Subject: driverless carrier for tree rows

Hello,

We set up driverless machines for growers, one farm at a time. Our next customer grows Christmas trees and fruit, and can't find people to mow and weed between the rows. We need a narrow tracked driverless tool carrier with an implement linkage at each end. We expect to take 25 a year.

The lanes are 900 mm clear, so nothing may stick out beyond that. The shed door allows 2.5 m of height, and the headlands allow 3.2 m of length without implements. Stumps 75 mm high must pass between the tracks. Keep the machine below 1,200 kg and its ground pressure, without implements, below 30 kPa.

The customer's implements weigh up to 200 kg, one at each end. They fit ISO 730 category 1N linkages. The front ones also need a 540 rpm shaft to ISO 500-3 with 10 kW. The machine should travel at 4 km/h, climb 15 degrees with both implements on, and work six hours at half power before anyone attends to it. It works outdoors in rain, mud and dust.

It must follow the rows by itself, by day and night, and notice people ahead and behind. Anyone standing on either side must be able to stop it by hand, tracks and tool together. A helper must also be able to drive it onto a trailer and step up to refill it. Our own equipment runs on 12 V.

We can pay about 65,000 euros for each machine. As we understand it, you run a general farm machinery works with welding, machining, sheet work and coating, and you have foundries, forges, plastics moulders, and hydraulic and electronic suppliers within reach.

Please tell us what you would build.

Kind regards

# The design

**What the lane and the soil leave me**

The lane fixes the width and the soil fixes the belt, so I start there. At the full 1,200 kg, on two belts with 1,152 mm between wheel centres, a 150 mm belt gives 1,200 × 9.81 / (2 × 0.150 × 1.152) = 34 kPa. That fails. A 180 mm belt gives 28 kPa. I take a standard rubber belt, 180 × 72 × 44, and set the belts 620 mm apart on centres. That makes 800 mm over the rubber and leaves 440 mm between the belts for drives and hoses.

Next is the power source. Six hours at half of some 24 kW is about 73 kWh. At 0.15 kWh/kg a battery for that weighs near 490 kg, against about 140 kg for engine, cooler and fuel, and it takes the machine past 1,200 kg. A 24.5 kW diesel with a 28 l tank does it: at 0.3 l/kWh it burns 3.7 l/h and runs about 7.5 hours.

A gearbox with steering clutches would be cheap, but a computer has to trim each track's speed smoothly through zero. I therefore give each track its own swash-plate pump and motor.

**Driving and turning**

With both implements and full tanks I reckon with 1,550 kg, or 15.2 kN. Climbing 15 degrees with a rolling resistance of 0.1 takes 5.4 kN. One sprocket turn moves 12 × 72 = 864 mm of belt, a pitch radius of 137.5 mm, so each sprocket needs 370 N m.

Turning on the spot is worse. With a friction of 0.6, the scrub moment is 0.6 × 15.2 × 1.152 / 4 = 2.6 kN m, which adds 4.2 kN to each track over the 620 mm gauge. On the level that makes 5.0 kN, or 680 N m. On the full slope it makes about 930 N m.

I buy complete hub drives: a 75 ml radial piston motor, a 4:1 planetary stage and a spring-applied brake. At 150 bar, less a tenth for friction, 300 ml a turn gives 640 N m; at the 225 bar relief it gives 960 N m. A spot turn therefore runs slightly above the continuous rating and below the peak. At 95 rpm the machine does 4.9 km/h.

The sprockets are laser-cut from 20 mm wear steel and bolted on. Each drive sits on a 20 mm S355 plate, tied to the tub's side and braced to its partner. Its screw heads are sunk 10 mm into that plate. A 4 mm folded skid plate covers motors and hoses.

The machine pulls both ways, so wherever the sprocket sits, the idler must at times hold twice the belt pull: 2 × 960 / 0.1375 = 14 kN. Its recoil spring is fitted 38 mm short at 409 N/mm, or 15.5 kN, so the idler stays put at peak pull. A stone can push it back 30 mm, at 27.8 kN. The spring then sees 600 MPa, or about 830 with the curvature factor, so it is coiled hot, tempered and pressed solid once. Two 30205 bearings of 33 kN static rating carry the idler, with a static safety of 2 × 33 / 27.8 = 2.4 before side loads. A bought grease cylinder gives 80 mm of adjustment.

**A frame for 25 a year**

At this volume and price I don't want patterns or press tools. Cast hitches and track frames would save welding, but each needs a pattern that few machines pay for. The frame is laser-cut plate and sawn tube, welded in jigs: a tub 400 mm wide inside, with 10 mm S355 sides, on two 80 × 80 × 5 cross beams. With both implements on, each beam end carries about 3.8 kN, 100 mm outside the tub. Even with three times that, from a bump or an uneven load, it sees 1,140 N m / 33,700 mm³ = 34 MPa. The covers are DC01 sheet, 2 or 3 mm thick. Edges that a hand meets are broken, by brushing on long pieces and in the tumbler on short ones.

**Two linkages, one set of pieces**

Front and rear share their bases, uprights, rockshafts, arms and cylinders. The lower links differ, at 478 and 566 mm.

With links level, 2,000 N at the rear hooks pulls 2,000 × 566 / 170 = 6.7 kN in the lift rods. On the 218 mm arms that is at most 1,450 N m. One central cylinder would send half of every lift through the shaft, so I put a 40 mm cylinder under each pair of arms. Their valves limit them to 170 bar, at which they push 42.7 kN together. On their shortest lever, 37 mm at the top of the lift, that is 1,580 N m. Load-holding valves keep an implement up when the power goes.

Short links cost lift height. With 322 and 405 mm the hooks would rise to about 500 mm, and ISO 730 wants 600. Links of 478 and 566 mm reach 600. They make the machine 3.19 m long, which the headlands just allow, and the rear rods pull 1.4 times as hard as with the short ones. The cylinders' full stroke reaches below the ground, and the hooks would come to rest on it and drag. A stop welded inside each upright therefore catches the outer lift arm while the hooks' centres are still just over 70 mm up. The lifts sink by weight alone, so each stop bears at most half of 1,450 N m on a 40 mm lever, or 18 kN. On the arm's 10 mm edge, over 27 mm, that is 67 MPa.

The front shaft is an 80 ml orbital motor with the splined stub in its own bearings. At 160 bar, less a tenth for friction, it gives 183 N m, which at 540 rpm is 10.4 kW. A gear pump feeds it with 19 ml × 3,000 rpm = 57 l/min. The oil tank holds some 24 l, less than half a minute's flow, so the return passes a cooler and a baffle parts it from the suction.

**Seeing, stopping and wiring**

The antennas need open sky and the lidars a clear view. A bent 48.3 × 4 tube carries the cabinet with the front antenna and lidar, and a mast on a rear hoop carries the rear ones. The two satellite antennas stand 1,345 mm apart along the machine and give heading at standstill. Lidars, cameras and a radar watch the lane.

There are three stop buttons, one on the left and two on the right. Any of them opens both channels of a relay: the pumps centre, the brakes close, and the tool and engine stop. At work, the loads together draw about 330 W, or 27 A, of the alternator's 40 A.

Hoses to the track motors drop through a trimmed opening in the floor and run above the skid plate. The long lift hoses and the cooler's return hose sit in P-clips. The cabinet's leads leave downward through glands, and the mast's leads climb the roll bar in a conduit.

**Building and servicing it**

The welded chassis comes first, then springs, idlers, rollers, drives and belts. The engine goes in from above with its pumps attached, followed by valves, fuel tank, oil tank and battery. Covers, roll bar, mast and the wired cabinet follow, and the linkages bolt on last with four M16 each. In service the side doors lift off after two latches, and belt tension is set with a grease gun through a window in the side frame. The footboards are steps for refilling, not a place to ride.

**Against the brief**

The model below lacks side swing in the lower links, and a second top link with its balls. The side swing holds up its release until the buyer has answered.

- Width: met, 803 of 900 mm over the idler bolt heads.
- Height: met, 2,228 of 2,500 mm.
- Length: met by calculation, 3.19 of 3.2 m with links level, to be measured on the first machine.
- Stumps: met by calculation, with 94 mm under the skid plate. Where the belts' 18 mm lugs sink in fully, it takes 75 + 18 = 93 mm. Standing heads would miss that, at 85 mm on the drives' screws and 88 mm under the brace, so both are sunk. The plate lies 2 mm below the motors. That spares only 1 mm, so stumps in soft soil are to be tried.
- Mass: I aimed for 1,000 kg. I now estimate about 1,100 dry, and fuel, oil and coolant bring that to about 1,150. An estimate can't vouch for the 50 kg left, so the pieces' masses are to be summed before release and the first machine weighed.
- Ground pressure: met, 27 of 30 kPa at 1,150 kg.
- Speed and slope: met by calculation, at 4.9 km/h for the 4 asked and 370 of 640 N m. A spot turn on the full slope takes 930 of 960 N m, so the controller must be set to refuse it.
- 200 kg at each end: met by calculation with the weight at the hooks, 1,450 of 1,580 N m. Implements whose weight lies far beyond the hooks are to be tested.
- ISO 730 category 1N: hooks and pins fit. Lift height comes to just 600 mm by calculation, with nothing left for play, so the lift rods must be wound shorter. Side swing is missed. It would take ball-jointed links and check chains, and their room between the uprights has to be worked out; does the buyer need it? The machine carries one top link and one pair of lower balls, so a second set must come loose with it, for the brief has an implement at each end; it isn't in the model yet. Both top links are 541 mm long. The 380 mm that suit a 405 mm lower link would fall 566 − 405 = 161 mm short of the implement. At the front the link must wind in by 566 − 478 = 88 mm, but its threads allow only 2 × (82 − 40) = 84 mm, so the sleeve must be tapped 2 mm deeper at each end.
- Front shaft: power met by calculation, 10.4 of 10 kW at 540 rpm, with 160 of the relief's 200 bar. The stub sits 325 mm up, which must be checked against ISO 500-3 before release. The motor takes 43 of the pump's 57 l/min. A 100 ml motor would take 54, and with a tenth lost in pump and motor it would reach only about 510 rpm. The valve caps the flow at 45 l/min, for the pump's full 57 l/min would turn the shaft at 57 / 0.08 = 710 rpm. That leaves the motor only 2 l/min for leakage at 540 rpm, so the cap has to be set from its maker's figure and the speed under load tested. The gear pump can take 67 of the engine's 78 N m, so tracks and tool don't get their full ratings together; the controller eases the tracks.
- Six hours: about 7.5 by calculation, to be tested.
- 12 V: met, from a 12 V battery and alternator, with 27 of 40 A drawn.
- Stops: a button on each side, met. Stopping distance is to be tested.
- Row following and noticing people, by day and night, and mud, dust and rain: to be tested.
- Trailer loading and refilling: a hand-held radio set, with its charging holder on the mast, and the footboards provide for them, to be tried. With a fixed console the helper would ride on a footboard or walk beside the belts, and could fall or be run over. With the radio set he stands clear, and the machine stops when he lets go of the hold-to-run switch. The unused top link hangs down to 116 mm at the rear and would touch the ground at the foot of a ramp steeper than about 15 degrees, so it comes off before loading.
- Price: not costed, so pieces and hours are still to be added up against the 65,000 euros. Laser-cut weldments, shared linkage pieces, a standard belt and bought drives serve it.

The rock tube is sized for a jam. If one hook jams low, the far cylinder at 170 bar on a 128 mm lever sends 2.7 kN m through it. With a 10 mm wall that is 169 MPa in shear, and S355 yields at 355 / √3 = 205. That cylinder's 21.4 kN, 60 mm from the bearing, also bends the tube by 1.1 kN m, or 138 MPa. Together they make √(138² + 3 × 169²) = 324 of 355 MPa, so the arms' welds need their own sum before release. A 5 mm wall at 200 bar would see 284 MPa. The controller also stops a lift whose angle sensor stands still, but the sensor sits at one end of the shaft and may follow the free arm, so the tube must bear the jam by itself.

design.py (build123d, millimetres) builds the pieces and their assembly, and ends with product, the parts list, where each made piece names the folder of its shop programs. Part 1 of 5:

FILE: design.py
"""Narrow tracked driverless tool carrier: diesel-hydrostatic crawler with a three-point linkage at each end."""
from math import atan2, copysign, cos, degrees, dist, radians, sin, sqrt, tan

from build123d import *


# x runs across the machine, y rearward from the grille, z up from the ground. Left is +x.
SIDES = (1, -1)
LEFT, RIGHT, BACK, FORE, UP, DOWN = (1, 0, 0), (-1, 0, 0), (0, 1, 0), (0, -1, 0), (0, 0, 1), (0, 0, -1)

# Fasteners
CLEAR = {3: 3.4, 4: 4.5, 5: 5.5, 6: 6.6, 8: 9, 10: 11, 12: 13.5, 16: 17.5}
PITCH = {3: 0.5, 4: 0.7, 5: 0.8, 6: 1, 8: 1.25, 10: 1.5, 12: 1.75, 16: 2, 18: 2.5, 20: 2.5, 22: 2.5}
HEX_HEAD = {5: (8, 3.5), 6: (10, 4), 8: (13, 5.3), 10: (16, 6.4), 12: (18, 7.5), 16: (24, 10)}
CAP_HEAD = {3: (5.5, 2.5), 4: (7, 3), 5: (8.5, 4), 6: (10, 5), 8: (13, 6), 10: (16, 8)}
BUTTON_HEAD = {5: (9.5, 2.75, 3), 6: (10.5, 3.3, 4), 8: (14, 4.4, 5)}
SUNK_HEAD = {6: (13.4, 3.7, 4)}
LOCK_NUT = {5: (4.7, 6.2), 6: (5.2, 7), 8: (6.8, 9.2), 10: (8.4, 11.4), 12: (10.8, 14.4), 16: (14.8, 19.6)}
RELIEF = 3.15

# Panels and plates that a hand meets and that are too long for the tumbler
EDGE_BREAK = 0.3  # on the cut edges of both faces

# Tracks
TRACK_X, TRACK_WIDTH, TRACK_PITCH, TRACK_LINKS, TEETH = 310, 180, 72, 44, 12
AXLE_Z, SPROCKET_Y = 165, 305
WHEELBASE = (TRACK_LINKS - TEETH) * TRACK_PITCH // 2
IDLER_Y = SPROCKET_Y + WHEELBASE
WHEEL_R, WHEEL_T, CARCASS_R, HORN_R = 125, 20, 147, 103
DRUM_D, SPROCKET_PCD, MOTOR_D, MOTOR_PCD, DRIVE_BOLTS, DRIVE_SINK = 150, 180, 130, 165, 6, (18, 10)
SUN_TEETH, PLANET_TEETH, RING_TEETH, PLANETS = 16, 24, 64, 4  # module 2
PLANET_ORBIT = SUN_TEETH + PLANET_TEETH
TOOTH_SENSOR_R, TOOTH_SENSOR_D, TOOTH_GAP = 135, 18, 3
FRAME_Y, FRAME_HALF, FRAME_T, FRAME_Z, FRAME_SHOULDER = (535, 1258), 70, 8, (66, 255), 222
FRAME_WINDOW, CHEEK_WINDOW, FRAME_BOLT_YS = (790, 885, 152, 198), (1364, 1412, 164, 182), (1058, 1100)
MOTOR_PLATE_T, BULKHEAD_T, BULKHEAD_Z = 20, 10, 132
MOTOR_TIE, BRACE_Y, BRACE_Z, BRACE_SIZE = (400, 520, 190, 288), 455, 98, (80, 15)
TOOTH_SENSOR_REACH = FRAME_HALF + MOTOR_PLATE_T - WHEEL_T / 2 - TOOTH_GAP
ROLLER_YS, ROLLER_R, ROLLER_WAIST = (590, 777, 964, 1151), 50, (26, 29, 34)
ROLLER_Z = AXLE_Z - WHEEL_R + ROLLER_R
AXLE_D, AXLE_PLAY, AXLE_SHORT, AXLE_THREAD, AXLE_SLOT, AXLE_WASHER = 25, 0.03, 0.5, 28, 26, (13, 35, 5)
BEARING_D, BEARING_W, CONE_W, CUP_W, SEAT_PRESS = 52, 16.25, 15, 13, 0.03  # tapered roller bearing 30205, 33 kN static
COLLAR_D, COLLAR_W, SEAL_W, SPACER_D, WHEEL_GAP, WHEEL_BORE, CAGE_ROOM, HUB_D = 35, 14, 10, 31, 3, 33, (45, 4), 70
SEAT_DEPTH = COLLAR_W + BEARING_W - WHEEL_GAP
YOKE_Y, YOKE_HALF, YOKE_PLATE_Y, YOKE_PLATE_T = (1255, 1520), FRAME_HALF + 1, 1310, 12
ROLLER_SPAN, IDLER_SPAN = 2 * (FRAME_HALF - FRAME_T), 2 * YOKE_HALF
SPACER_HALF = YOKE_HALF - COLLAR_W - CONE_W
TENSION_Z, GUIDE_YS, GUIDE_SIZE, GUIDE_Y, GUIDE_PLAY = 188, (1111, 1230), 80, 1080, 0.7
ANCHOR_Y, ANCHOR_T, STEADY_Y, STEADY_Z = 550, 12, 945, 145
SLACKEN, TAKE_UP, RECOIL = 50, 30, 30
SPRING_D, SPRING_WIRE, SPRING_COILS, SPRING_FITTED, SPRING_FREE = 112, 22, 8, 295, 333
CAP_T, SEAT_T, SEAT_THREAD, ROD_D, SPRING_STUD, STUD_HOLE = 15, 12, 22, 60, 120, 21
GREASE_D, GREASE_BARREL, GREASE_VALVE_AT, PISTON_AT, PISTON_T = 55, 144, 12, 74, 20
SEAT_Y, NUT_AT, SPRING_ROD = ANCHOR_Y + SPRING_FITTED, SPRING_FITTED + ANCHOR_T, SPRING_FITTED - RECOIL
BARREL_Y, BARREL_STUD = SEAT_Y + SEAT_T, SEAT_T + 18
RAM_NOSE = GUIDE_Y - CAP_T - BARREL_Y
SLIDE_Y, SLIDE_LENGTH, SLIDE_HOLES, SLIDE_SEAT, SLIDE_SLEEVE_D, SLIDE_PLAY = 890, 140, (-40, 40), 12, 11, 0.2
SLIDE_HEIGHT = AXLE_Z + WHEEL_R - FRAME_Z[1] - 1

# Chassis
LENGTH, BODY_HALF, PANEL_T, GUARD_T = 1740, 300, 3, 8
GUARD_OUT = BODY_HALF - PANEL_T
GUARD_IN = GUARD_OUT - GUARD_T
END_T, END_Z = 12, (195, 385)
TUB_IN, TUB_T, DECK_Z, FLOOR_Z, FLOOR_T, FENDER_T = 200, 10, 430, 268, 8, 10
TUB_OUT = TUB_IN + TUB_T
FENDER_X = (TUB_OUT + GUARD_IN) / 2
BEAM_YS, BEAM_Z, BEAM_SIZE, TUBE_WALL = (690, 1116), 168, 80, 5
WHEEL_ARCH = [(END_T, 285), (100, 285), (190, 385), (350, DECK_Z), (1444, DECK_Z), (1548, 392), (1628, 315), (LENGTH - END_T, 315)]
POST_X, POST_Y, POST_W, POST_WALL, POST_TOP = 275, (715, 795), 50, 4, 1115
SOCKET_T, WEB_T, SOCKET_Y, SOCKET_Z, SOCKET_BOLT_ZS = 8, 12, 652, (1056, 1300), (1152, 1262)
SOCKET_TIE, TIE_TUBE = (755, 1147), (14, 20)
GUSSET_YS, GUSSET_T, GUSSET_TOP = (727, 783), 10, 560
GUARD_SLIT, SLIT_W = [(1482, 436), (1603, 388)], 6
RAIL_Z, BOW_YS, BOW_T = (1005, 1060), (85, 560), 8
FACE_Y = END_T - GUARD_T
WALL_HALF, WALL_TOP, WALL_T, RIB_X = 245, 780, 4, 165
HOSE_PORTS, HOSE_HOLE = [(s * 172, 345) for s in SIDES], 44
FLOOR_OPENING, HOOD_NOTCH, EARTH_BOLTS = (-110, 110, 400, 580, 30), (-230, 230, 760, 905, 25), [(660, 400), (1690, 400)]
SKID_T, SKID_HALF, BELLY_Z, BEAM_BOTTOM = 4, 197, FLOOR_Z - FLOOR_T, BEAM_Z - BEAM_SIZE / 2
SKID_PATH = [(40, BELLY_Z), (100, BELLY_Z), (250, BRACE_Z), (520, BRACE_Z), (640, BEAM_BOTTOM), (690, BEAM_BOTTOM)]
SKID_XS, SKID_ROWS, SKID_DRAIN = (-150, 0, 150), [(65, BELLY_Z), (BRACE_Y, BRACE_Z)], 25
LARGE_CLIP, SMALL_CLIP, CLIP_T, CLIP_W, CLIP_TAB = 24, 11, 2, 15, 8
TUB_CLIPS, TRAY_CLIPS, POST_CLIP_Z, CONSOLE_CLIP = [(y, 362) for y in (460, 740, 1300)], [(-187, 1180), (178, 1230), (178, 1370)], 900, (1130, 1080)

# Hood and covers
HOOD_T, HOOD_TOP, HOOD_SHOULDER, HOOD_SKIRT, BROW_Z, BROW_ANGLE = 2, 1130, 1072, 1052, 1090, 35
HOOD_HALF = BODY_HALF - (HOOD_TOP - HOOD_SHOULDER)
BROW_Y = (HOOD_TOP - BROW_Z) / tan(radians(BROW_ANGLE))
BROW_SCREW = 32
GRILLE_HALF, GRILLE_Z, GRILLE_T = 263, (388, 997), 2
GRILLE_SCREWS = [(s * 250, z) for s in SIDES for z in (480, 720, 978)]
GRILLE_BAR, GRILLE_BAR_ZS, PANEL_SCREW = (480, 4, 12), (840, 1006), (273, 1076)
LAMP_XS, LAMP_Z, LAMP_D, EYE_Z = (-210, -140, 70, 140, 210), 1038, 32, 1046
LIGHT_X, LEAD_Y, LEAD_HOLE, CABLE_HOLE, WALL_PORT = 175, 140, 12, 30, (-65, 700)
DOOR_Y, DOOR_Z = (218, 713), (424, 1049)
LATCH_YS, LATCH_Z, LATCH_SIZE = (295, 625), 970, (20, 84)
CHEVRONS, CHEVRON_Z, CHEVRON_STEP, CHEVRON_SLOT, CHEVRON_DROP, SCREEN_T, SCREEN_SCREW = 7, 586, 41, 18, 82, 1, (655, 524)
LOUVRES, LOUVRE_Z, LOUVRE_STEP, LOUVRE_OPENING = 5, 505, 40, (808, 1059, 499, 694, 10)
DOOR_TAB_YS, SILL_Z, HOOK_NOTCH, DOOR_PLAY = (470, 660), 460, 6, 0.7
CORNER_SCREWS = [(105, 1025), (185, 1025), (55, 410), (185, 410)]
BAY_Y, BAY_TOP, BAY_SEAM = (797, 1078), 768, 724
COVER_SCREWS = [(y, z) for y in (815, 1055) for z in (490, 705)]
BAY_SCREWS = [(y, 741) for y in (830, 1040)]
BOARD_PATH, BOARD_IN, BOARD_T, GRIP_HOLE = [(1081, 490), (1330, 490), (1660, 558), (1724, 558)], 152, 4, 9
BOARD_X = (BOARD_IN + GUARD_OUT) / 2
BOARD_SCREWS = [(1125, 490), (1285, 490), (1698, 558)]
CONSOLE_X, CONSOLE_T = (175, BODY_HALF), 3
CONSOLE_TOP = [(POST_Y[1] + 3, 1150), (1265, 1150), (1320, 1092), (1462, 1092), (1462, 975)]
CONSOLE_BOTTOM = [(1462, 975), (1420, 942), (1070, 942), (985, 1005), (985, 1040), (910, 1040)]
CONSOLE_BOLTS = [(820, 1120), (820, 1090), (820, 1060), (888, 1066)]
PAD_Y, PAD_HOLES, ISOLATOR_Y = 965, (-70, 70), 1395
DASH_HALF, DASH_T = 135, 3
ISOLATOR_D, GAUGE_D, NECK_D, GAUGE_AT, KEY_AT = 50, 52, 22, (-40, 0), (70, 0)
DASH_PATH = [(POST_Y[1] + HOOD_T, 1010), (POST_Y[1] + HOOD_T, 1205), (847, 1255), (895, 1255), (985, 1120)]
DASH_SCREWS = [(s * 100, z) for s in SIDES for z in (1035, 1090)]
BUZZER_SIZE = (80, 30, 20)

# Linkages, with hooks, balls and pins to ISO 730 category 1N; sizes as for the front one
BASE_T, BASE_BOLTS = 12, [(s * 260, z) for s in SIDES for z in (255, 330)]
UPRIGHT_X, UPRIGHT_T, LUG_X, LINK_X = 210, 15, 125, 175
ROCKSHAFT, LINK_PIVOT, RAM_FOOT = (-78, 715), (-150, 280), (-112, 345)
ARM_LENGTH, ARM_ANGLES, ARM_RAM, ARM_T, ARM_GAP = 218, (55, 47), (-146, 20), 10, 42
ROCK_TUBE_D, ROCK_TUBE_WALL, ROCK_TUBE_HALF, JOURNAL_D, END_PLAY = 45, 10, 214, 30, 0.8
PLATE_T, ROCK_BUSH_D, PLATE_BOLTS = 20, 36, [(y, z) for y in (-23, 23) for z in (-47, -85)]
LINK_LENGTHS, LINK_ANGLES, LINK_T, LINK_ROD, HOOK_X, HOOK_T = (478, 566), (31, 16), 20, 170, 218, 26
BOSS_D, BOSS_W, LINK_BUSH_D, LINK_BUSH_W, PIN_D, FORK_PIN_D, PIN_PLAY = 45, 68, 25, 60, 20, 16, 0.2
ROCK_PRESS, LINK_PRESS, GREASE_HOLE, BOSS_NIPPLE, PLATE_R = 0.07, 0.06, 4, 21, 40
KNUCKLE_DROP, FORK_W, FORK_GAP, FORK_T, FORK_BRIDGE, FORK_LENGTHS = 45, 38, 22, 34, 30, (62, 165)
FLOAT_SLOT, FLOAT_W, STUD_LENGTHS, STUD_SHANK = (26, 56), 16.5, (130, 110), 40
HOOK_ROOM, HOOK_TAIL = 62, 118
SLEEVE_D, SLEEVE_NOSE, SLEEVE_LENGTH, SLEEVE_AT, SLEEVE_THREAD, LEVER_T = 40, (30, 28), 180, 195, 82, 10
LIFT_RANGES = ([-48, 12], [-32, 20])  # the lift stops end the drop before the hooks reach the ground
TOP_BEAM, TOP_BEAM_SIZE, TOP_LUG_X, TOP_LUG_T, TOP_HOLES = (-62, 560), (40, 80), 23, 10, [(-172, z) for z in (575, 630, 685)]
TOP_PIN_D, TOP_BORE, TOP_LINK_LENGTH, TOP_SLEEVE_LENGTH = 19, 19.3, 541, 341
LINCH_AT, LINCH_HOLE = 2 * (TOP_LUG_X + TOP_LUG_T) + 7, 8.2
PIN_HEAD, PIN_THREAD = 6, 18
ARM_GRIP, BASE_GRIP, FORK_GRIP = ARM_GAP + 2 * ARM_T + 0.5, UPRIGHT_X + UPRIGHT_T - LUG_X + 0.5, FORK_W + 0.5
RAM_BARREL, RAM_BORE, RAM_PISTON = 265, (97, 237), (201, 226)
PTO_Z, PTO_HOLE, PILOT_D, PTO_BOLTS = 325, 60, 82.55, [(s * 53.2, 0) for s in SIDES]  # SAE A flange
SPLINE_D, SPLINE_ROOT, SPLINE_TOOTH, SPLINE_LENGTH, LOCK_GROOVE = 34.85, 28.1, 8.6, 76, (29.4, 6.8, 38)  # ISO 500-3 type 1
SHIELD_HALF, SHIELD_Z, SHIELD_Y, SHIELD_T, SHIELD_BOLTS = 100, (275, 420), -175, 4, [(s * 68, z) for s in SIDES for z in (295, 360)]
HOLDER_T, HOLDER_H, HOLDER_SCREWS = 8, 25, [(s * 11, 52) for s in SIDES]
SENSOR_SCREWS = [(s * 29, 0) for s in SIDES]

# Engine and hydraulics
CRANK_Z, FLYWHEEL_Y, PUMP_Y, TANDEM_LENGTH, BELL_PCD = 520, 690, 770, 190, 275
MOUNTS, MOUNT_H, FOOT_T, BRACKET = [(s * 170, y) for s in SIDES for y in (330, 585)], 40, 10, (60, 8, 80)
COOLER_SCREWS, COOLER_EAR = [(s * 255, z) for s in SIDES for z in (560, 900)], 13
COOLANT_NECK = (-212, 250, 962)
SILENCER_AT, CLEANER_AT, FUEL_FILTER_AT, FLANGE_HOLES = (150, 450, 820), (-150, 450, 835), (-150, 540, 750), (-35, 35)
GOVERNOR, GOVERNOR_ARM, THROTTLE_STROKE, THROTTLE_Y = (-116, 400, 620), 50, 25, 285
VALVE_Y, VALVE_HOLES, VALVE_H = 935, (-85, 85), 70
FUEL_Y, FUEL_EARS, FILLER = (990, 1600), [(s * 110, y) for s in SIDES for y in (972, 1618)], (-150, 1025)
TRAY_T, TRAY_YS = 8, (1165, 1400)
TRAY_Z = DECK_Z + TRAY_T
TANK_HALF, TANK_Y, TANK_TOP, TANK_T, TANK_BASE_T = 120, (1096, 1490), 760, 3, 4
TANK_SCREWS = [(s * 137, y) for s in SIDES for y in (1200, 1440)]
TANK_PORTS, LEVEL_PORT, SUCTION_PORT, SMALL_PORTS, FLOOR_DRAIN = [(40, 1420), (-75, 1138)], (10, 1128), (82, 667), [(-85, 670), (-90, 475), (82, 464)], (55, 950)
LID_Y, LID_HOLE, LID_H, LID_BAR, BAFFLE_TOP = 1272, 190, 16, (220, 25, 10), 640
PIPE_D, PIPE_WALL, PIPE_BEND, PIPE_FOOT, DIP_Y = 35, 2, 70, 490, 1236
SUCTION_Y, SUCTION_BEND, ELBOW_REACH = 1022, 112, 40
PUMP_INLET = (SUCTION_PORT[0] - ELBOW_REACH - SUCTION_BEND, SUCTION_PORT[1] - SUCTION_BEND)
TANK_THREAD, TANK_BOSS_D, SMALL_THREAD, SMALL_BOSS_D, TANK_BOSS_H = 33, 52, 22, 40, 20  # ISO 9974 ports, M33 x 2 and M22 x 1.5
BATTERY_Y, CLAMP_X, CLAMP_H, BOX_Y, BOX_TOP = 1604, 102, 17, (1494, 1716), 638
BOX_SCREWS, POLES = [(s * 139, BATTERY_Y) for s in SIDES], [(50, s * 75) for s in SIDES]
MINUS_POLE, PLUS_POLE = [(x, BATTERY_Y + y) for x, y in POLES]
BATTERY_H, POLE_D, PLUS_PORT, MINUS_PORT, MINUS_HOLE, LUG_T = 172, 17, (1650, 520), (103, 1690), 24, 2

# Roll bar, mast and cabinet
BAR_D, BAR_WALL, BAR_FRONT, BAR_FOOT, BAR_REAR, BAR_BEND, ROOF_Z, ROOF_T = 48.3, 4, 665, 1120, 1050, 100, 2070, 5
BAR_Y, BAR_Z = BAR_FRONT + BAR_D / 2, ROOF_Z - BAR_D / 2
SOCKET_BOLTS = [*[(BAR_Y, z) for z in SOCKET_BOLT_ZS], SOCKET_TIE]
HOOP_D, HOOP_WALL, HOOP_Y, HOOP_FOOT, HOOP_Z, HOOP_BEND, HOOP_BOLT_ZS = 40, 3, 1753, 395, 995, 200, (430, 520)
HOOP_X, CRUSH_D = GUARD_IN - HOOP_D / 2, 16
MAST_SIZE, MAST_WALL, MAST_PAD_T, MAST_FOOT_T, MAST_HOLES = 40, 5, 12, 10, [(s * 42, 0) for s in SIDES]
MAST_PAD_Z = HOOP_Z + HOOP_D / 2
MAST_Z = MAST_PAD_Z + MAST_PAD_T + MAST_FOOT_T
SPINE_Y, SPINE_BOLT_YS, DISH_Y, IMU_Y, REAR_CAMERA_Y = (1080, 1950), (1105, 1160), 1890, 1680, 1830
SHELF_T, SHELF_REACH, SHELF_BOLTS, SHELVES = 6, 150, (-36, -68), [(1, 1120), (1, 1280), (-1, 1335)]
UNIT_HOLES, EAR_T, EAR_REACH = [(s * 25, 0) for s in SIDES], 4, 10
IMU_SIZE, REAR_LAMP_SIZE, REAR_LAMP_Z, FUSE_BOX_SIZE, FUSE_BOX_AT = (100, 60, 42), (150, 70, 85), 1535, (160, 80, 70), (925, 1060)
IMU_SCREW_YS = [IMU_Y + s * (IMU_SIZE[0] / 2 + EAR_REACH) for s in SIDES]
MAST_TAPS = [(way, z + v) for way, z in SHELVES for v in SHELF_BOLTS] + [(1, REAR_LAMP_Z + s * (REAR_LAMP_SIZE[0] / 2 + EAR_REACH)) for s in SIDES]
ANTENNA_AT, LIDAR_AT, BEACON_AT, WHIP_AT = (0, 545), (-135, 610), (170, 700), (250, 715)
STAND_H, STAND_THREAD, ANTENNA_THREAD = 20, 13.5, (15.875, 25.4 / 11)  # 5/8-11 UNC
CAMERA_ARM_Z, CAMERA_ARM_T, CAMERA_X, STUB_X = 1375, 8, 60, 195
HARNESS_D, MAST_HARNESS_D, CONDUIT_D, HARNESS_ANGLE, TIE_T, TIE_W = 16, 17, 22, 120, 1.5, 8
BAR_TIE_ZS, CONDUIT_TIE_ZS, MAST_TIE_ZS, SPINE_TIE_YS = (1325, 1390), (1580, 1880), (1420, 1640, 1880), (1230, 1580)
CABINET_HALF, CABINET_Y, CABINET_Z, CABINET_WALL, CABINET_DOOR = 220, (500, 655), (1604, 2064), 1.5, 20
CABINET_BOLTS = [(s * 190, z) for s in SIDES for z in (1650, 1915)]
LOCKS = [(-185, 1690), (-185, 1975)]
GLANDS = [(x, y) for x in (140, 185, 95) for y in (540, 585)]
RADIO_AT, STOP_AT, STATUS_AT = (600, 1818), (585, 1652), (595, 2040)
STOP_SIZE = (74, 72, 56)
FRONT_STOP, REAR_STOP, STOP_TAB_T = (165, 900), (1685, 700), 4  # both on the right
BACKPLATE_Y, BACKPLATE_T = 627, 4
MODULES = {"computer": (-75, 1980, 170, 120, 65), "receiver": (100, 1990, 110, 100, 45), "controller": (-100, 1835, 120, 120, 45)}  # x, z, w, h, depth
BOARD_AT, BOARD_SIZE, PCB_T, STANDOFF_H = (80, 1835), (170, 110), 1.6, 10
BOARD_HOLES = [(x, y) for x in (-79, 0, 79) for y in (-49, 49)]
PLUG_PITCH, PLUG_Y, SUPPLY_PLUG, LOGIC_PLUG, SENSOR_PLUG, CAN_PLUG = 14, -32, (-77, 26), (-58, 44), (-18, 44), (14, 44)
DIN_Z, DIN_HOLES = 1705, (-160, 160)


# Features. An outline lists its corners, each with its radius if it has one; across x they are (y, z), across y (x, z), across z (x, y).
CUT = Mode.SUBTRACT


def across(axis, at):
    return {"x": Plane.YZ.offset(at), "y": Plane.XZ.offset(-at), "z": Plane.XY.offset(at)}[axis]


def along(axis):
    return {"x": LEFT, "y": BACK, "z": UP}[axis]


def outline(plane, corners):
    """A sketch of one closed outline."""
    area = sum(a[0] * b[1] - a[1] * b[0] for a, b in zip(corners, [*corners[1:], corners[0]]))
    with BuildSketch(plane) as sketch:
        Polygon(*[c[:2] for c in (corners if area > 0 else corners[::-1])], align=None)
        for radius in sorted({c[2] for c in corners if len(c) > 2 and c[2]}):
            spots = [c[:2] for c in corners if c[2:] == (radius,)]
            fillet([v for v in sketch.vertices() if any(dist((v.X, v.Y), spot) < 1e-4 for spot in spots)], radius)
    return sketch.sketch


def oblong(u0, u1, v0, v1, r=0):
    return [(u0, v0, r), (u1, v0, r), (u1, v1, r), (u0, v1, r)]


def grown(opening, by):
    u0, u1, v0, v1, r = opening
    return (u0 - by, u1 + by, v0 - by, v1 + by, r + by)


def mirrored(half):
    """An outline or path from its half."""
    return [*half, *[(-c[0], *c[1:]) for c in half[::-1]]]


def swung(point, angle, about=(0, 0)):
    a = radians(angle)
    return (about[0] + point[0] * cos(a) - point[1] * sin(a), about[1] + point[0] * sin(a) + point[1] * cos(a))


def bolt_circle(d, count, start=0):
    return [swung((d / 2, 0), start + k * 360 / count) for k in range(count)]


def plate(axis, start, end, corners, mode=Mode.ADD):
    extrude(outline(across(axis, start), corners), end - start, dir=along(axis), mode=mode)


def block(x0, x1, y0, y1, z0, z1, r=0, mode=Mode.ADD):
    plate("z", z0, z1, oblong(x0, x1, y0, y1, r), mode)


def circles(plane, d, centres):
    with BuildSketch(plane) as sketch:
        with Locations(*centres):
            Circle(d / 2)
    return sketch.sketch


def bosses(axis, start, end, d, centres=((0, 0),), mode=Mode.ADD):
    extrude(circles(across(axis, start), d, centres), end - start, dir=along(axis), mode=mode)


def holes(axis, start, end, d, centres=((0, 0),)):
    bosses(axis, start, end, d, centres, CUT)


def hexagons(axis, start, end, flats, centres=((0, 0),), mode=Mode.ADD):
    with BuildSketch(across(axis, start)) as sketch:
        with Locations(*centres):
            RegularPolygon(flats / 2, 6, major_radius=False)
    extrude(sketch.sketch, end - start, dir=along(axis), mode=mode)


def pattern(axis, start, end, corners, places, mode=CUT):
    """One outline repeated at several places."""
    one = outline(Plane.XY, corners)
    with BuildSketch(across(axis, start)) as sketch:
        with Locations(*places):
            add(one)
    extrude(sketch.sketch, end - start, dir=along(axis), mode=mode)


def turned(profile, mode=Mode.ADD):
    """A profile of (radius, z), revolved about z."""
    revolve(outline(Plane.XZ, profile), Axis.Z, mode=mode)


def blind_thread(d, mouth, depth):
    """A tapped hole along z, with its core drilled three pitches deeper."""
    floor = mouth + depth + copysign(3 * PITCH[d], depth)
    turned([(0, mouth), (d / 2, mouth), (d / 2, mouth + depth), ((d - PITCH[d]) / 2, mouth + depth), ((d - PITCH[d]) / 2, floor), (0, floor)], CUT)


def ring(bore, d, start, end, edge=0.5):
    """The profile of a ring with its four edges broken."""
    a, b = bore / 2, d / 2
    return [(a + edge, start), (b - edge, start), (b, start + edge), (b, end - edge), (b - edge, end), (a + edge, end), (a, end - edge), (a, start + edge)]


def box_tube(axis, start, end, w, h, wall):
    plate(axis, start, end, oblong(-w / 2, w / 2, -h / 2, h / 2, 1.5 * wall))
    plate(axis, start, end, oblong(wall - w / 2, w / 2 - wall, wall - h / 2, h / 2 - wall, 0.5 * wall), CUT)


def beside(path, t):
    """The path moved t to its right."""
    normals = [((b[1] - a[1]) / dist(a, b), (a[0] - b[0]) / dist(a, b)) for a, b in zip(path, path[1:])]
    pairs = zip(path, [normals[0], *normals], [*normals, normals[-1]])
    return [tuple(p[i] + t * (m[i] + n[i]) / (1 + m[0] * n[0] + m[1] * n[1]) for i in (0, 1)) for p, m, n in pairs]


def bent(path, outer, inner):
    """The path with radius outer where it turns right and inner where it turns left."""
    right = [(b[0] - a[0]) * (c[1] - b[1]) < (b[1] - a[1]) * (c[0] - b[0]) for a, b, c in zip(path, path[1:], path[2:])]
    return [path[0], *[(*p, outer if turn else inner) for p, turn in zip(path[1:], right)], path[-1]]


def folded(axis, start, end, path, t, r):
    """Sheet of thickness t that lies to the right of the path, with inside bend radius r."""
    plate(axis, start, end, bent(path, r + t, r) + bent(beside(path, t), r, r + t)[::-1])


def flange(face, a, b, angle, t, r, corners):
    """A flange folded down from the edge a to b of the sheet under face; its outline runs along that edge and outward. Gives the flange's outer face."""
    start, end = face.from_local_coords(a), face.from_local_coords(b)
    edge = Plane((start + end) / 2, x_dir=end - start, z_dir=face.z_dir)
    hinge, half = Axis(edge.origin - edge.z_dir * (r + t), -edge.x_dir), (end - start).length / 2
    revolve(outline(Plane(edge.origin, x_dir=edge.x_dir, z_dir=edge.y_dir), oblong(-half, half, 0, t)), hinge, angle)
    normal = edge.z_dir * cos(radians(angle)) + edge.y_dir * sin(radians(angle))
    outer = Plane(hinge.position + normal * (r + t), x_dir=edge.x_dir, z_dir=normal)
    extrude(outline(outer, corners), t, dir=-normal)
    return outer


def setback(angle, t, r):
    return (r + t) * tan(radians(angle / 2))


def break_edges(sheet, size, open_d=0):
    """Chamfers the outline and openings of a sheet piece on both faces, and the round holes of diameter open_d, which nothing covers. Size 0 leaves it as cut."""
    if not size:
        return
    faces_at = {}
    for face in sheet.faces():
        for edge in face.edges():
            faces_at.setdefault(edge, []).append(face)
    skin, rims = list(sheet.faces().sort_by(SortBy.AREA)[-2:]), []
    for face in skin:
        for edge in face.edges():
            other = next(f for f in faces_at[edge] if f != face)
            if other.normal_at(edge @ 0.5).dot(face.normal_at(edge @ 0.5)) < 0.999:
                rims.append(edge)
            elif other not in skin:
                skin.append(other)
    chamfer([edge for edge in rims if not edge.is_closed or round(2 * edge.radius, 2) == open_d], size)


def seat(x, y, z, way=UP):
    """The place of a piece whose own z points the given way."""
    return Plane((x, y, z), x_dir=BACK if way[0] else LEFT, z_dir=way).location


def aimed(x, foot, head):
    """The place of a strut that stands on foot and points at head, both (y, z)."""
    return Pos(x, *foot) * Rot(degrees(atan2(foot[0] - head[0], head[1] - foot[1])), 0, 0)


# Places that follow from the sizes
ARM_TIPS = [swung((-ARM_LENGTH, 0), -angle, ROCKSHAFT) for angle in ARM_ANGLES]
RAM_HEADS = [swung(ARM_RAM, -angle, ROCKSHAFT) for angle in ARM_ANGLES]
RAM_LENGTHS = [dist(RAM_FOOT, head) for head in RAM_HEADS]
RAM_SHIFTS = [length - RAM_LENGTHS[0] for length in RAM_LENGTHS]
ROD_FEET = [swung((-LINK_ROD, 0), -angle, LINK_PIVOT) for angle in LINK_ANGLES]
ROD_LENGTHS = [dist(foot, tip) for foot, tip in zip(ROD_FEET, ARM_TIPS)]
BROW = Plane((0, BROW_Y, HOOD_TOP), x_dir=LEFT, z_dir=(0, -sin(radians(BROW_ANGLE)), cos(radians(BROW_ANGLE))))
DASH_PANEL = Plane((0, *[(a + b) / 2 for a, b in zip(*DASH_PATH[3:])]), x_dir=LEFT, z_dir=(0, DASH_PATH[3][1] - DASH_PATH[4][1], DASH_PATH[4][0] - DASH_PATH[3][0]))
DASH_BROW = Plane((0, *[(a + b) / 2 for a, b in zip(*DASH_PATH[1:3])]), x_dir=LEFT, z_dir=(0, DASH_PATH[1][1] - DASH_PATH[2][1], DASH_PATH[2][0] - DASH_PATH[1][0]))
BUZZER_SCREWS = [(s * (BUZZER_SIZE[0] / 2 + EAR_REACH), 0) for s in SIDES]
CONSOLE_MID = sum(CONSOLE_X) / 2


# Standard parts
def make_hex_bolt(d, length):
    with BuildPart() as part:
        hexagons("z", 0, HEX_HEAD[d][1], HEX_HEAD[d][0])
        turned([(0, 0), (d / 2, 0), (d / 2, 0.6 - length), (d / 2 - 0.6, -length), (0, -length)])
    return part.part


def make_cap_screw(d, length):
    head, key = CAP_HEAD[d]
    with BuildPart() as part:
        turned([(0, d), (0.45 * head, d), (head / 2, 0.9 * d), (head / 2, 0), (d / 2, 0), (d / 2, -length), (0, -length)])
        hexagons("z", d / 2, d, key, mode=CUT)
    return part.part


def make_button_screw(d, length):
    head, height, key = BUTTON_HEAD[d]
    with BuildPart() as part:
        turned([(0, height), (0.25 * head, height), (0.45 * head, 0.4 * height), (head / 2, 0), (d / 2, 0), (d / 2, -length), (0, -length)])
        hexagons("z", height / 3, height, key, mode=CUT)
    return part.part


def make_sunk_screw(d, length):
    head, height, key = SUNK_HEAD[d]
    with BuildPart() as part:
        turned([(0, 0), (head / 2, 0), (d / 2, -height), (d / 2, -length), (0, -length)])
        hexagons("z", -0.6 * height, 0, key, mode=CUT)
    return part.part


def make_lock_nut(d):
    with BuildPart() as part:
        hexagons("z", 0, LOCK_NUT[d][0], HEX_HEAD[d][0])
        bosses("z", 0, LOCK_NUT[d][1], 0.9 * HEX_HEAD[d][0])
        holes("z", 0, LOCK_NUT[d][1], d)
    return part.part


def make_plain_nut(d):
    with BuildPart() as part:
        hexagons("z", 0, LOCK_NUT[d][0], HEX_HEAD[d][0])
        holes("z", 0, LOCK_NUT[d][0], d)
    return part.part


def make_grease_nipple():
    with BuildPart() as part:  # DIN 71412 A, M6 x 1
        turned([(0, -5.5), (3, -5.5), (3, 3), (2.2, 5), (3.25, 7), (2.2, 9.5), (0, 9.5)])
        hexagons("z", 0, 3, 7)
    return part.part


def make_plain_ring(bore, d, width):
    with BuildPart() as part:
        bosses("z", 0, width, d)
        holes("z", 0, width, bore)
    return part.part


def make_grommet(hole, t):
    bore, r, lip = max(0.3 * hole, hole / 2 - 6), hole / 2, 1.5
    with BuildPart() as part:
        turned([(bore, 2), (r + lip, 2, 1), (r + lip, 0), (r, 0), (r, -t), (r + lip, -t), (r, -t - 3), (bore, -t - 3)])
    return part.part


def make_edge_trim(opening, t, front=0):
    with BuildPart() as part:
        block(*grown(opening, 9)[:4], -t - 2, 2, opening[4] + 9)
        block(*grown(opening, 10)[:4], -t, 0, mode=CUT)
        block(*opening[:4], -t, 0, opening[4])
        plate("z", -t - 2, 2, oblong(*grown(opening, -2)), CUT)
        block(-BODY_HALF, BODY_HALF, front, LENGTH, -t - 2, 2, mode=Mode.INTERSECT)
    return part.part


def cable_tie(size, corner, loop):
    """A band round a tube, with a loop for the harness beside it."""
    harness = [((size + loop) / 2 + TIE_T, 0)]
    with BuildPart() as part:
        for grow, mode in ((TIE_T, Mode.ADD), (0, CUT)):
            half = size / 2 + grow
            if corner:
                block(-half, half, -half, half, 0, TIE_W, corner + grow, mode)
            else:
                bosses("z", 0, TIE_W, 2 * half, mode=mode)
            bosses("z", 0, TIE_W, loop + 2 * grow, harness, mode)
    return part.part


def clip_loop(d):
    """Where a P-clip's loop lies, across and above its screw."""
    return (d / 2 + CLIP_T + CLIP_TAB, d / 2 + CLIP_T)


def make_clip(d):
    with BuildPart() as part:
        block(-CLIP_TAB, clip_loop(d)[0], -CLIP_W / 2, CLIP_W / 2, 0, CLIP_T)
        bosses("y", -CLIP_W / 2, CLIP_W / 2, d + 2 * CLIP_T, [clip_loop(d)])
        holes("y", -CLIP_W / 2, CLIP_W / 2, d, [clip_loop(d)])
        holes("z", 0, CLIP_T, CLEAR[6])
    return part.part


def make_round_plug(d, wall):
    r = d / 2 - wall
    with BuildPart() as part:
        turned([(0, 3), (d / 2, 3, 2), (d / 2, 0), (r, 0), *[c for z in (-3, -7, -11) for c in ((r, z), (r + 0.4, z), (r, z - 2))], (r - 1, -15), (r - 2, -15), (r - 2, 0), (0, 0)])
    return part.part


def make_box_plug(w, h, wall):
    with BuildPart() as part:
        block(-w / 2, w / 2, -h / 2, h / 2, 0, 3, 1.5 * wall)
        box_tube("z", -14, 0, w - 2 * wall, h - 2 * wall, 2)
    return part.part


def make_threaded_rod(d, length):
    with BuildPart() as part:
        bosses("z", -length, 0, d)
    return part.part


def make_weld_end(length):
    with BuildPart() as part:  # plain shank, then M20 left-hand
        bosses("z", -length, -STUD_SHANK, 20)
        bosses("z", -STUD_SHANK, 0, 20 - PIN_PLAY)
    return part.part


# Track units
def belt_stations(phase, every=1):
    """Places along the belt, each with its z pointing outward from the line of the wheel centres."""
    straight, places = WHEELBASE // TRACK_PITCH, []
    for link in range(0, TRACK_LINKS // 2, every):
        s = link + phase
        upper = Pos(0, min(s, straight) * TRACK_PITCH, 0) * Rot(-max(s - straight, 0) * 360 / TEETH, 0, 0)
        places += [upper, Pos(0, WHEELBASE, 0) * Rot(180, 0, 0) * upper]
    return places


def belt_blocks(sections, length):
    with BuildPart(mode=Mode.PRIVATE) as blocks:
        for section in sections:
            plate("y", -length / 2, length / 2, section)
    return blocks.part


def make_track():
    edge = TRACK_WIDTH / 2
    carcass = mirrored([(62, WHEEL_R), (edge, CARCASS_R - 11), (edge, CARCASS_R)])

    def lug(side, inner):
        return [(side * x, r) for x, r in [(inner, CARCASS_R - 3), (edge, CARCASS_R - 3), (edge, CARCASS_R + 4), (edge - 20, AXLE_Z), (inner + 3, AXLE_Z)]]

    horns = [[(s * 12, WHEEL_R + 2), (s * 28, WHEEL_R + 2), (s * 23, HORN_R), (s * 15, HORN_R)] for s in SIDES]
    with BuildPart() as part:
        for turn in (Location(), Pos(0, WHEELBASE, 0) * Rot(180, 0, 0)):
            section = turn * outline(Plane.XZ, carcass)
            extrude(section, -WHEELBASE)
            revolve(section, Axis(turn.position, LEFT), 180)
        with Locations(*belt_stations(0)):
            add(belt_blocks([oblong(-12, 12, HORN_R, AXLE_Z)], 38), mode=CUT)  # windows between the steel inserts
            add(belt_blocks([lug(1, 34), lug(-1, 34)], 20))
        for side, phase in ((1, 0.5), (-1, 1.5)):
            with Locations(*belt_stations(phase, 2)):
                add(belt_blocks([lug(side, -22), lug(-side, 32), *horns], 26))
    return part.part


def make_sprocket():
    tooth = [(*swung((WHEEL_R + 1, 0), -8), 4), (CARCASS_R - 1, -7, 4), (CARCASS_R - 1, 7, 4), (*swung((WHEEL_R + 1, 0), 8), 4)]
    with BuildPart() as part:
        plate("z", -WHEEL_T / 2, WHEEL_T / 2, [(*swung(c, k * 360 / TEETH), c[2]) for k in range(TEETH) for c in tooth])
        holes("z", -WHEEL_T, WHEEL_T, DRUM_D + 0.4)
        holes("z", -WHEEL_T, WHEEL_T, CLEAR[10], bolt_circle(SPROCKET_PCD, DRIVE_BOLTS))
    return part.part


def make_drive_housing():
    """Motor case, spindle and fixed planet carrier; z points outward from the sprocket's middle plane."""
    with BuildPart() as part:
        turned([(0, -190), (MOTOR_D / 2 - 8, -190), (MOTOR_D / 2, -182), (MOTOR_D / 2, -FRAME_HALF), (95, -FRAME_HALF), (95, -56), (75, -56), (75, -48), (50, -48), (50, 30), (0, 30)])
        bosses("z", 30, 64, 18, bolt_circle(2 * PLANET_ORBIT, PLANETS))
        turned([(0, -160), (52, -160), (52, -80), (17, -80), (17, 30), (0, 30)], CUT)
        hexagons("z", -202, -190, 22, [(0, 32), (0, -32), (0, 0), (32, 0)])  # two main ports, brake release, leak oil
        holes("z", -FRAME_HALF, -56, 10, bolt_circle(MOTOR_PCD, DRIVE_BOLTS))
    return part.part


def make_drive_rotor():
    """Cylinder block, shaft and sun."""
    with BuildPart() as part:
        turned([(0, -159.9), (51.9, -159.9), (51.9, -110), (16.95, -110), (16.95, 31), (SUN_TEETH - 0.1, 31), (SUN_TEETH - 0.1, 64), (0, 64)])
    return part.part


def make_drive_brake():
    """Spring-applied disc pack."""
    with BuildPart() as part:
        turned(ring(34.2, 104, -109.9, -80))
    return part.part


def make_drive_hub():
    """Ring gear, sprocket flange and bolted end cover."""
    with BuildPart() as part:
        drum, face = DRUM_D / 2, -WHEEL_T / 2
        turned([(62.6, -47), (drum, -47), (drum, -24), (100, -24), (100, face), (drum, face), (drum, 64), (drum - 2, 65), (drum, 66), (drum, 75, 4), (48, 75), (42, 81), (0, 81),
                (0, 65), (RING_TEETH + 0.1, 65), (RING_TEETH + 0.1, 30), (62.6, 30), (62.6, 4.9), (57, 4.9), (57, -4.9), (62.6, -4.9)])
        holes("z", -24, face, 10, bolt_circle(SPROCKET_PCD, DRIVE_BOLTS))
        hexagons("z", 75, 80, 10, bolt_circle(122, 8))
        hexagons("z", 81, 86, 14, [(0, 0), (0, -28)])
    return part.part


def make_tooth_sensor():
    with BuildPart() as part:
        bosses("z", -TOOTH_SENSOR_REACH, 14, TOOTH_SENSOR_D)
        hexagons("z", 0, 4, 24)
    return part.part


FRAME_ROOF = mirrored([(-FRAME_HALF, FRAME_Z[0]), (-FRAME_HALF, FRAME_SHOULDER), (FRAME_Z[1] - FRAME_SHOULDER - FRAME_HALF, FRAME_Z[1])])
YOKE_ROOF = [(-YOKE_HALF - FRAME_T, 80), (-YOKE_HALF - FRAME_T, FRAME_SHOULDER + 4), (-42, FRAME_SHOULDER + 41)]


def shoulder_seats(side):
    """On the side frame's outer slope, over the yoke's guide."""
    x, z = [(a + b) / 2 for a, b in zip(*FRAME_ROOF[1:3])]
    return [seat(-side * x, y, z, (side, 0, 1)) for y in FRAME_BOLT_YS]


def roller_slots(start, end):
    """The frame stands on the rollers' axles, which go in from below."""
    half, mouth = AXLE_SLOT / 2, FRAME_Z[0] - ROLLER_Z
    pattern("x", start, end, mirrored([(half + 3, mouth), (half, mouth + 3), (half, AXLE_D / 2, AXLE_D / 2 - 0.5)]), [(y, ROLLER_Z) for y in ROLLER_YS])


def side_frame(side, edge):
    run = FRAME_T * (1 - sqrt(0.5))
    with BuildPart() as part:
        folded("y", *FRAME_Y, [*FRAME_ROOF[:4], (FRAME_HALF - run, FRAME_SHOULDER + run)], FRAME_T, 10)
        plate("x", -FRAME_HALF, FRAME_HALF, oblong(*FRAME_WINDOW, 12), CUT)
        roller_slots(-FRAME_HALF, 0)
        for place in shoulder_seats(-1):  # oiling holes, shut by bolts
            extrude(circles(Plane(place), 8, [(0, 0)]), -FRAME_T, mode=CUT)
        holes("z", FRAME_Z[1] - FRAME_T, FRAME_Z[1], 8, [(0, SLIDE_Y + y) for y in SLIDE_HOLES])
        if side > 0:
            mirror(about=Plane.YZ, mode=Mode.REPLACE)
        break_edges(part, edge)
    return part.part


def make_left_side_frame(edge=EDGE_BREAK):
    return side_frame(1, edge)


def make_right_side_frame(edge=EDGE_BREAK):
    return side_frame(-1, edge)


def make_frame_wall():
    with BuildPart() as part:  # closes the side frame toward the hull
        plate("x", 0, FRAME_T, oblong(*FRAME_Y, FRAME_Z[0], beside(FRAME_ROOF, FRAME_T)[1][1]))
        roller_slots(0, FRAME_T)
    return part.part


def bulkhead(t=BULKHEAD_T, bottom=BULKHEAD_Z):
    inside = beside(FRAME_ROOF, FRAME_T)
    plate("y", 0, t, [(inside[0][0], bottom), *[(*c, 12) for c in inside[1:-1]], (inside[-1][0], bottom)])


def make_guide_bulkhead():
    half = GUIDE_SIZE / 2 + GUIDE_PLAY
    with BuildPart() as part:
        bulkhead()
        plate("y", 0, BULKHEAD_T, oblong(-half, half, TENSION_Z - half, TENSION_Z + half, 7.5), CUT)
    return part.part


def make_anchor_bulkhead():
    with BuildPart() as part:
        bulkhead(ANCHOR_T)
        holes("y", 0, ANCHOR_T, STUD_HOLE, [(0, TENSION_Z)])
    return part.part


def make_barrel_bulkhead():
    with BuildPart() as part:  # guides the grease barrel
        bulkhead(bottom=STEADY_Z)
        holes("y", 0, BULKHEAD_T, GREASE_D + 1, [(0, TENSION_Z)])
    return part.part


def motor_plate(side, edge):
    sink = 0 if side > 0 else MOTOR_PLATE_T - DRIVE_SINK[1]
    with BuildPart() as part:
        plate("x", 0, MOTOR_PLATE_T, [(-102, -102, 100), (150, -102, 30), (225, -55, 30), (325, -55, 8), (325, 45, 8), (225, 45, 30), (130, 102, 30), (-102, 102, 100)])
        holes("x", 0, MOTOR_PLATE_T, MOTOR_D + 0.4)
        holes("x", 0, MOTOR_PLATE_T, CLEAR[10], bolt_circle(MOTOR_PCD, DRIVE_BOLTS))
        holes("x", sink, sink + DRIVE_SINK[1], DRIVE_SINK[0], bolt_circle(MOTOR_PCD, DRIVE_BOLTS))  # the heads stay clear of stumps
        holes("x", 0, MOTOR_PLATE_T, TOOTH_SENSOR_D, [(TOOTH_SENSOR_R, 0)])
        break_edges(part, edge)
    return part.part


def make_left_motor_plate(edge=EDGE_BREAK):
    return motor_plate(1, edge)


def make_right_motor_plate(edge=EDGE_BREAK):
    return motor_plate(-1, edge)


def make_motor_tie():
    with BuildPart() as part:  # joins the motor plate to the tub's side
        plate("x", 0, TUB_T, oblong(*MOTOR_TIE, 10))
    return part.part


def make_motor_brace():
    half, (w, t) = TRACK_X - FRAME_HALF - MOTOR_PLATE_T, BRACE_SIZE
    with BuildPart() as part:  # between the two motor plates
        block(-half, half, -w / 2, w / 2, 0, t)
        holes("z", 0, t, 6, [(x, 0) for x in SKID_XS])
    return part.part


def make_roller():
    half, (waist, root, flank) = ROLLER_SPAN / 2 - WHEEL_GAP, ROLLER_WAIST
    end = [(waist, root), (ROLLER_R, flank), (ROLLER_R, half - 2), (ROLLER_R - 2, half), (29, half), (29, half - 14), (15.05, half - 14)]
    with BuildPart() as part:
        turned(end + [(r, -z) for r, z in end[::-1]])
    return part.part


def make_roller_axle():
    """With its two end collars, which the shell overlaps as a labyrinth."""
    r, face, tip = AXLE_D / 2, ROLLER_SPAN / 2, FRAME_HALF - AXLE_SHORT
    end = [(15, face - 10), (28, face - 10), (28, face - 2), (24, face), (r, face), (r, tip - 1), (r - 1, tip), (6, tip), (6, tip - AXLE_THREAD), (0, tip - AXLE_THREAD)]
    with BuildPart() as part:
        turned(end + [(r, -z) for r, z in end[::-1]])
    return part.part


def hub_seat():
    """For a bearing's cup and a seal, with room for the cage behind it."""
    half, r, (cage, room) = IDLER_SPAN / 2 - WHEEL_GAP, (BEARING_D - SEAT_PRESS) / 2, CAGE_ROOM
    floor = half - SEAT_DEPTH
    return [(r + 1, half), (r, half - 1), (r, floor), (cage / 2, floor), (cage / 2, floor - room), (WHEEL_BORE / 2, floor - room)]


def make_idler_hub():
    half, r = IDLER_SPAN / 2 - WHEEL_GAP, HUB_D / 2
    end = [(r, half - 1), (r - 1, half), *hub_seat()]
    with BuildPart() as part:
        turned(end + [(r, -z) for r, z in end[::-1]])
    return part.part


def make_bearing_cone():
    with BuildPart() as part:  # with its rollers
        turned([(AXLE_D / 2, 0), (19, 0), (19, 2), (23, 2), (23, BEARING_W - CUP_W), (20, CONE_W), (AXLE_D / 2, CONE_W)])
    return part.part


def make_bearing_cup():
    with BuildPart() as part:
        turned([(23.05, BEARING_W - CUP_W), (BEARING_D / 2, BEARING_W - CUP_W), (BEARING_D / 2, BEARING_W), (20.05, BEARING_W), (20.05, CONE_W)])
    return part.part


def make_bearing_spacer():
    with BuildPart() as part:  # its length sets the bearings' end play
        turned(ring(AXLE_D + 0.5, SPACER_D, -SPACER_HALF, SPACER_HALF))
    return part.part


def make_idler_disc():
    with BuildPart() as part:
        bosses("z", -WHEEL_T / 2, WHEEL_T / 2, 2 * WHEEL_R)
        holes("z", -WHEEL_T, WHEEL_T, HUB_D + 0.2)
        holes("z", -WHEEL_T, WHEEL_T, 40, bolt_circle(156, 6))
    return part.part


def axle_profile():
    """One end. It lies in the yoke's cheek and stands back in it, so that the bolts clamp cheeks, collars, cones and spacer."""
    r, end = (AXLE_D - AXLE_PLAY) / 2, YOKE_HALF + FRAME_T - AXLE_SHORT
    return [(r, end - 1), (r - 1, end), (0, end)]


def make_idler_axle():
    half = axle_profile()
    with BuildPart() as part:
        turned([(r, -z) for r, z in half[::-1]] + half)
        for s in SIDES:
            blind_thread(12, s * half[-1][1], -s * AXLE_THREAD)
    return part.part


def make_seal_collar():
    with BuildPart() as part:  # carries the cassette seal's own running sleeve
        turned(ring(AXLE_D + 0.1, COLLAR_D, 0, COLLAR_W))
    return part.part


def yoke_cheek(side):
    with BuildPart() as part:
        folded("y", *YOKE_Y, YOKE_ROOF, FRAME_T, 11)
        plate("x", -2 * YOKE_HALF, 0, [(YOKE_Y[0], 80), (YOKE_Y[1], 80, 40), (YOKE_Y[1], 300), (YOKE_Y[0], 300)], Mode.INTERSECT)
        plate("x", -2 * YOKE_HALF, 0, oblong(*CHEEK_WINDOW, 7), CUT)
        holes("x", -2 * YOKE_HALF, 0, AXLE_D, [(IDLER_Y, AXLE_Z)])
        if side > 0:
            mirror(about=Plane.YZ, mode=Mode.REPLACE)
    return part.part


def make_left_yoke_cheek():
    return yoke_cheek(1)


def make_right_yoke_cheek():
    return yoke_cheek(-1)


def make_yoke_plate():
    with BuildPart() as part:
        plate("y", 0, YOKE_PLATE_T, mirrored([(YOKE_HALF, 110), (YOKE_HALF, 215), (38, 248)]))
        holes("y", 0, YOKE_PLATE_T, 50, [(0, TENSION_Z)])
    return part.part


def make_guide_tube():
    with BuildPart() as part:
        box_tube("y", 0, YOKE_PLATE_Y - GUIDE_Y, GUIDE_SIZE, GUIDE_SIZE, TUBE_WALL)
    return part.part

def make_guide_cap():
    half = GUIDE_SIZE / 2 - 2
    with BuildPart() as part:
        plate("y", -CAP_T, 0, oblong(-half, half, -half, half, 8))
        holes("y", -CAP_T, 0, CLEAR[12])
    return part.part


def make_spring_rod():
    """The nut on its stud draws the recoil spring down from its free length; its end face ends the recoil."""
    with BuildPart() as part:
        bosses("z", 0, SPRING_ROD, ROD_D)
        chamfer(part.edges().filter_by(GeomType.CIRCLE), 1)
        blind_thread(16, 0, SEAT_THREAD)
        blind_thread(16, SPRING_ROD, -SEAT_THREAD)
    return part.part


def make_spring_seat():
    return make_plain_ring(CLEAR[16], SPRING_D, SEAT_T)


def make_grease_barrel():
    with BuildPart() as part:
        bosses("z", 0, GREASE_BARREL, GREASE_D)
        chamfer(part.edges().filter_by(GeomType.CIRCLE), 1)
        bosses("z", -BARREL_STUD, 0, 16)
        holes("x", 25, GREASE_D, 18, [(0, GREASE_VALVE_AT)])
        holes("x", 13, GREASE_D, 10, [(0, GREASE_VALVE_AT)])
        holes("x", 0, GREASE_D, 4, [(0, GREASE_VALVE_AT)])
        holes("z", GREASE_VALVE_AT - 3, PISTON_AT, 6)
        holes("z", PISTON_AT - SLACKEN, PISTON_AT + PISTON_T + TAKE_UP, 40)
        holes("z", PISTON_AT, GREASE_BARREL, 30)
    return part.part


def make_grease_valve():
    with BuildPart() as part:
        bosses("x", 15, 25, 10)
        hexagons("x", 25, 42, 14)
        bosses("x", 42, 50, 7)
    return part.part


def make_grease_ram():
    with BuildPart() as part:
        bosses("z", PISTON_AT, PISTON_AT + PISTON_T, 39.9)
        bosses("z", PISTON_AT, RAM_NOSE, 29.9)
        holes("z", RAM_NOSE - 20, RAM_NOSE, 12)
    return part.part


def make_top_slide():
    with BuildPart() as part:
        plate("x", -10, 10, mirrored([(SLIDE_LENGTH / 2, 0), (SLIDE_LENGTH / 2, SLIDE_HEIGHT, 20)]))
        holes("z", 0, SLIDE_HEIGHT, SLIDE_SLEEVE_D, [(0, y) for y in SLIDE_HOLES])
        holes("z", SLIDE_SEAT - SLIDE_PLAY, SLIDE_HEIGHT, 14, [(0, y) for y in SLIDE_HOLES])
    return part.part


# Chassis
def make_tub_side(edge=EDGE_BREAK):
    low, keel, half = FLOOR_Z - FLOOR_T - 8, BEAM_Z - 56, BEAM_SIZE / 2
    front, rear = BEAM_YS
    with BuildPart() as part:
        plate("x", 0, TUB_T, [(END_T, low), (200, low, 20), (240, FLOOR_Z - 4, 20), (370, FLOOR_Z - 4, 20), (410, low, 20), (front - 140, low, 30), (front - 65, keel, 20),
                              (rear + 65, keel, 20), (rear + 140, low, 30), (LENGTH - END_T, low), (LENGTH - END_T, DECK_Z), (END_T, DECK_Z)])
        pattern("x", 0, TUB_T, oblong(-half - 0.5, half + 0.5, -half - 1, half, 7), [(y, BEAM_Z) for y in BEAM_YS])  # the tub sits on the beams
        holes("x", 0, TUB_T, 8, EARTH_BOLTS)
        holes("x", 0, TUB_T, 6, TUB_CLIPS)
        break_edges(part, edge)
    return part.part


def make_tub_floor():
    with BuildPart() as part:
        block(-TUB_IN, TUB_IN, END_T, LENGTH - END_T, -FLOOR_T, 0)
        plate("z", -FLOOR_T, 0, oblong(*FLOOR_OPENING), CUT)  # hoses to the track drives, and the sump's drain
        holes("z", -FLOOR_T, 0, 8, FUEL_EARS + [(x, SKID_ROWS[0][0]) for x in SKID_XS])
        holes("z", -FLOOR_T, 0, SMALL_THREAD, [FLOOR_DRAIN])
    return part.part


def make_skid_plate(edge=EDGE_BREAK):
    with BuildPart() as part:  # under the track motors and their hoses
        folded("x", -SKID_HALF, SKID_HALF, SKID_PATH, SKID_T, 6)
        holes("z", 0, FLOOR_Z, CLEAR[8], [(x, SKID_ROWS[0][0]) for x in SKID_XS])
        holes("z", 0, FLOOR_Z, CLEAR[6], [(x, BRACE_Y) for x in SKID_XS])
        with Locations(*[(x, BRACE_Y, BRACE_Z - SKID_T) for x in SKID_XS]):  # sinks the brace screws
            Cone(SUNK_HEAD[6][0] / 2, 3, SUNK_HEAD[6][1], align=(Align.CENTER, Align.CENTER, Align.MIN), mode=CUT)
        holes("z", 0, FLOOR_Z, SKID_DRAIN, [(s * 75, 385) for s in SIDES])  # lets water out
        break_edges(part, edge, SKID_DRAIN)
    return part.part


def make_cross_beam():
    with BuildPart() as part:
        box_tube("x", FRAME_HALF - TRACK_X, TRACK_X - FRAME_HALF, BEAM_SIZE, BEAM_SIZE, TUBE_WALL)
    return part.part


def make_end_plate(edge=EDGE_BREAK):
    with BuildPart() as part:
        plate("y", 0, END_T, mirrored([(GUARD_IN - 28, END_Z[0], 10), (GUARD_IN, END_Z[0] + 40, 10), (GUARD_IN, END_Z[1])]))
        holes("y", 0, END_T, CLEAR[16], BASE_BOLTS)
        holes("y", 0, END_T, 83, [(0, PTO_Z)])  # SAE A pilot
        holes("y", 0, END_T, 10, [(x, PTO_Z) for x, _ in PTO_BOLTS])
        holes("y", 0, END_T, HOSE_HOLE, HOSE_PORTS)
        break_edges(part, edge)
    return part.part


def make_fender():
    with BuildPart() as part:
        folded("x", TUB_OUT - FENDER_X, GUARD_IN - FENDER_X, WHEEL_ARCH, FENDER_T, 15)
        holes("z", DECK_Z - FENDER_T, DECK_Z, 8, [(0, y) for y in (*TRAY_YS, *[VALVE_Y + v for v in VALVE_HOLES])])
    return part.part


def make_front_guard(edge=EDGE_BREAK):
    arch = beside(WHEEL_ARCH, FENDER_T + 2)
    with BuildPart() as part:
        plate("x", 0, GUARD_T, [(0, arch[0][1]), *[(*c, 20) for c in arch[1:4]], (POST_Y[0], arch[3][1]), (POST_Y[0], SILL_Z), (END_T, SILL_Z), (END_T, END_Z[1]), (0, END_Z[1])])
        pattern("x", 0, GUARD_T, oblong(-4 - DOOR_PLAY, 4 + DOOR_PLAY, -HOOK_NOTCH, 0), [(y, SILL_Z) for y in DOOR_TAB_YS])
        holes("x", 0, GUARD_T, 6, CORNER_SCREWS[2:])
        break_edges(part, edge)
    return part.part


def make_rear_guard(edge=EDGE_BREAK):
    arch, board = beside(WHEEL_ARCH, FENDER_T + 2), beside(BOARD_PATH, BOARD_T)
    top, back, tail = BAY_TOP - 10, BAY_Y[1] - 5, HOOP_Y + 25
    with BuildPart() as part:
        plate("x", 0, GUARD_T, [(POST_Y[1], arch[4][1]), *[(*c, 20) for c in arch[4:7]], (tail, arch[6][1]), (tail, board[2][1], 10), (*board[2], 10), board[1], (back, board[0][1]), (back, top, 5), (POST_Y[1], top)])
        plate("x", 0, GUARD_T, oblong(*LOUVRE_OPENING), CUT)  # behind the louvres
        plate("x", 0, GUARD_T, beside(GUARD_SLIT, SLIT_W / 2) + beside(GUARD_SLIT, -SLIT_W / 2)[::-1], CUT)
        holes("x", 0, GUARD_T, 6, COVER_SCREWS + BAY_SCREWS)
        holes("x", 0, GUARD_T, CLEAR[10], [(HOOP_Y, z) for z in HOOP_BOLT_ZS])
        break_edges(part, edge)
    return part.part


def make_corner_bumper():
    with BuildPart() as part:
        plate("x", 0, 10, [(1630, 305, 6), (1805, 305, 12), (1805, 382, 12), (1680, 382, 6), (1630, 350, 6)])
    return part.part
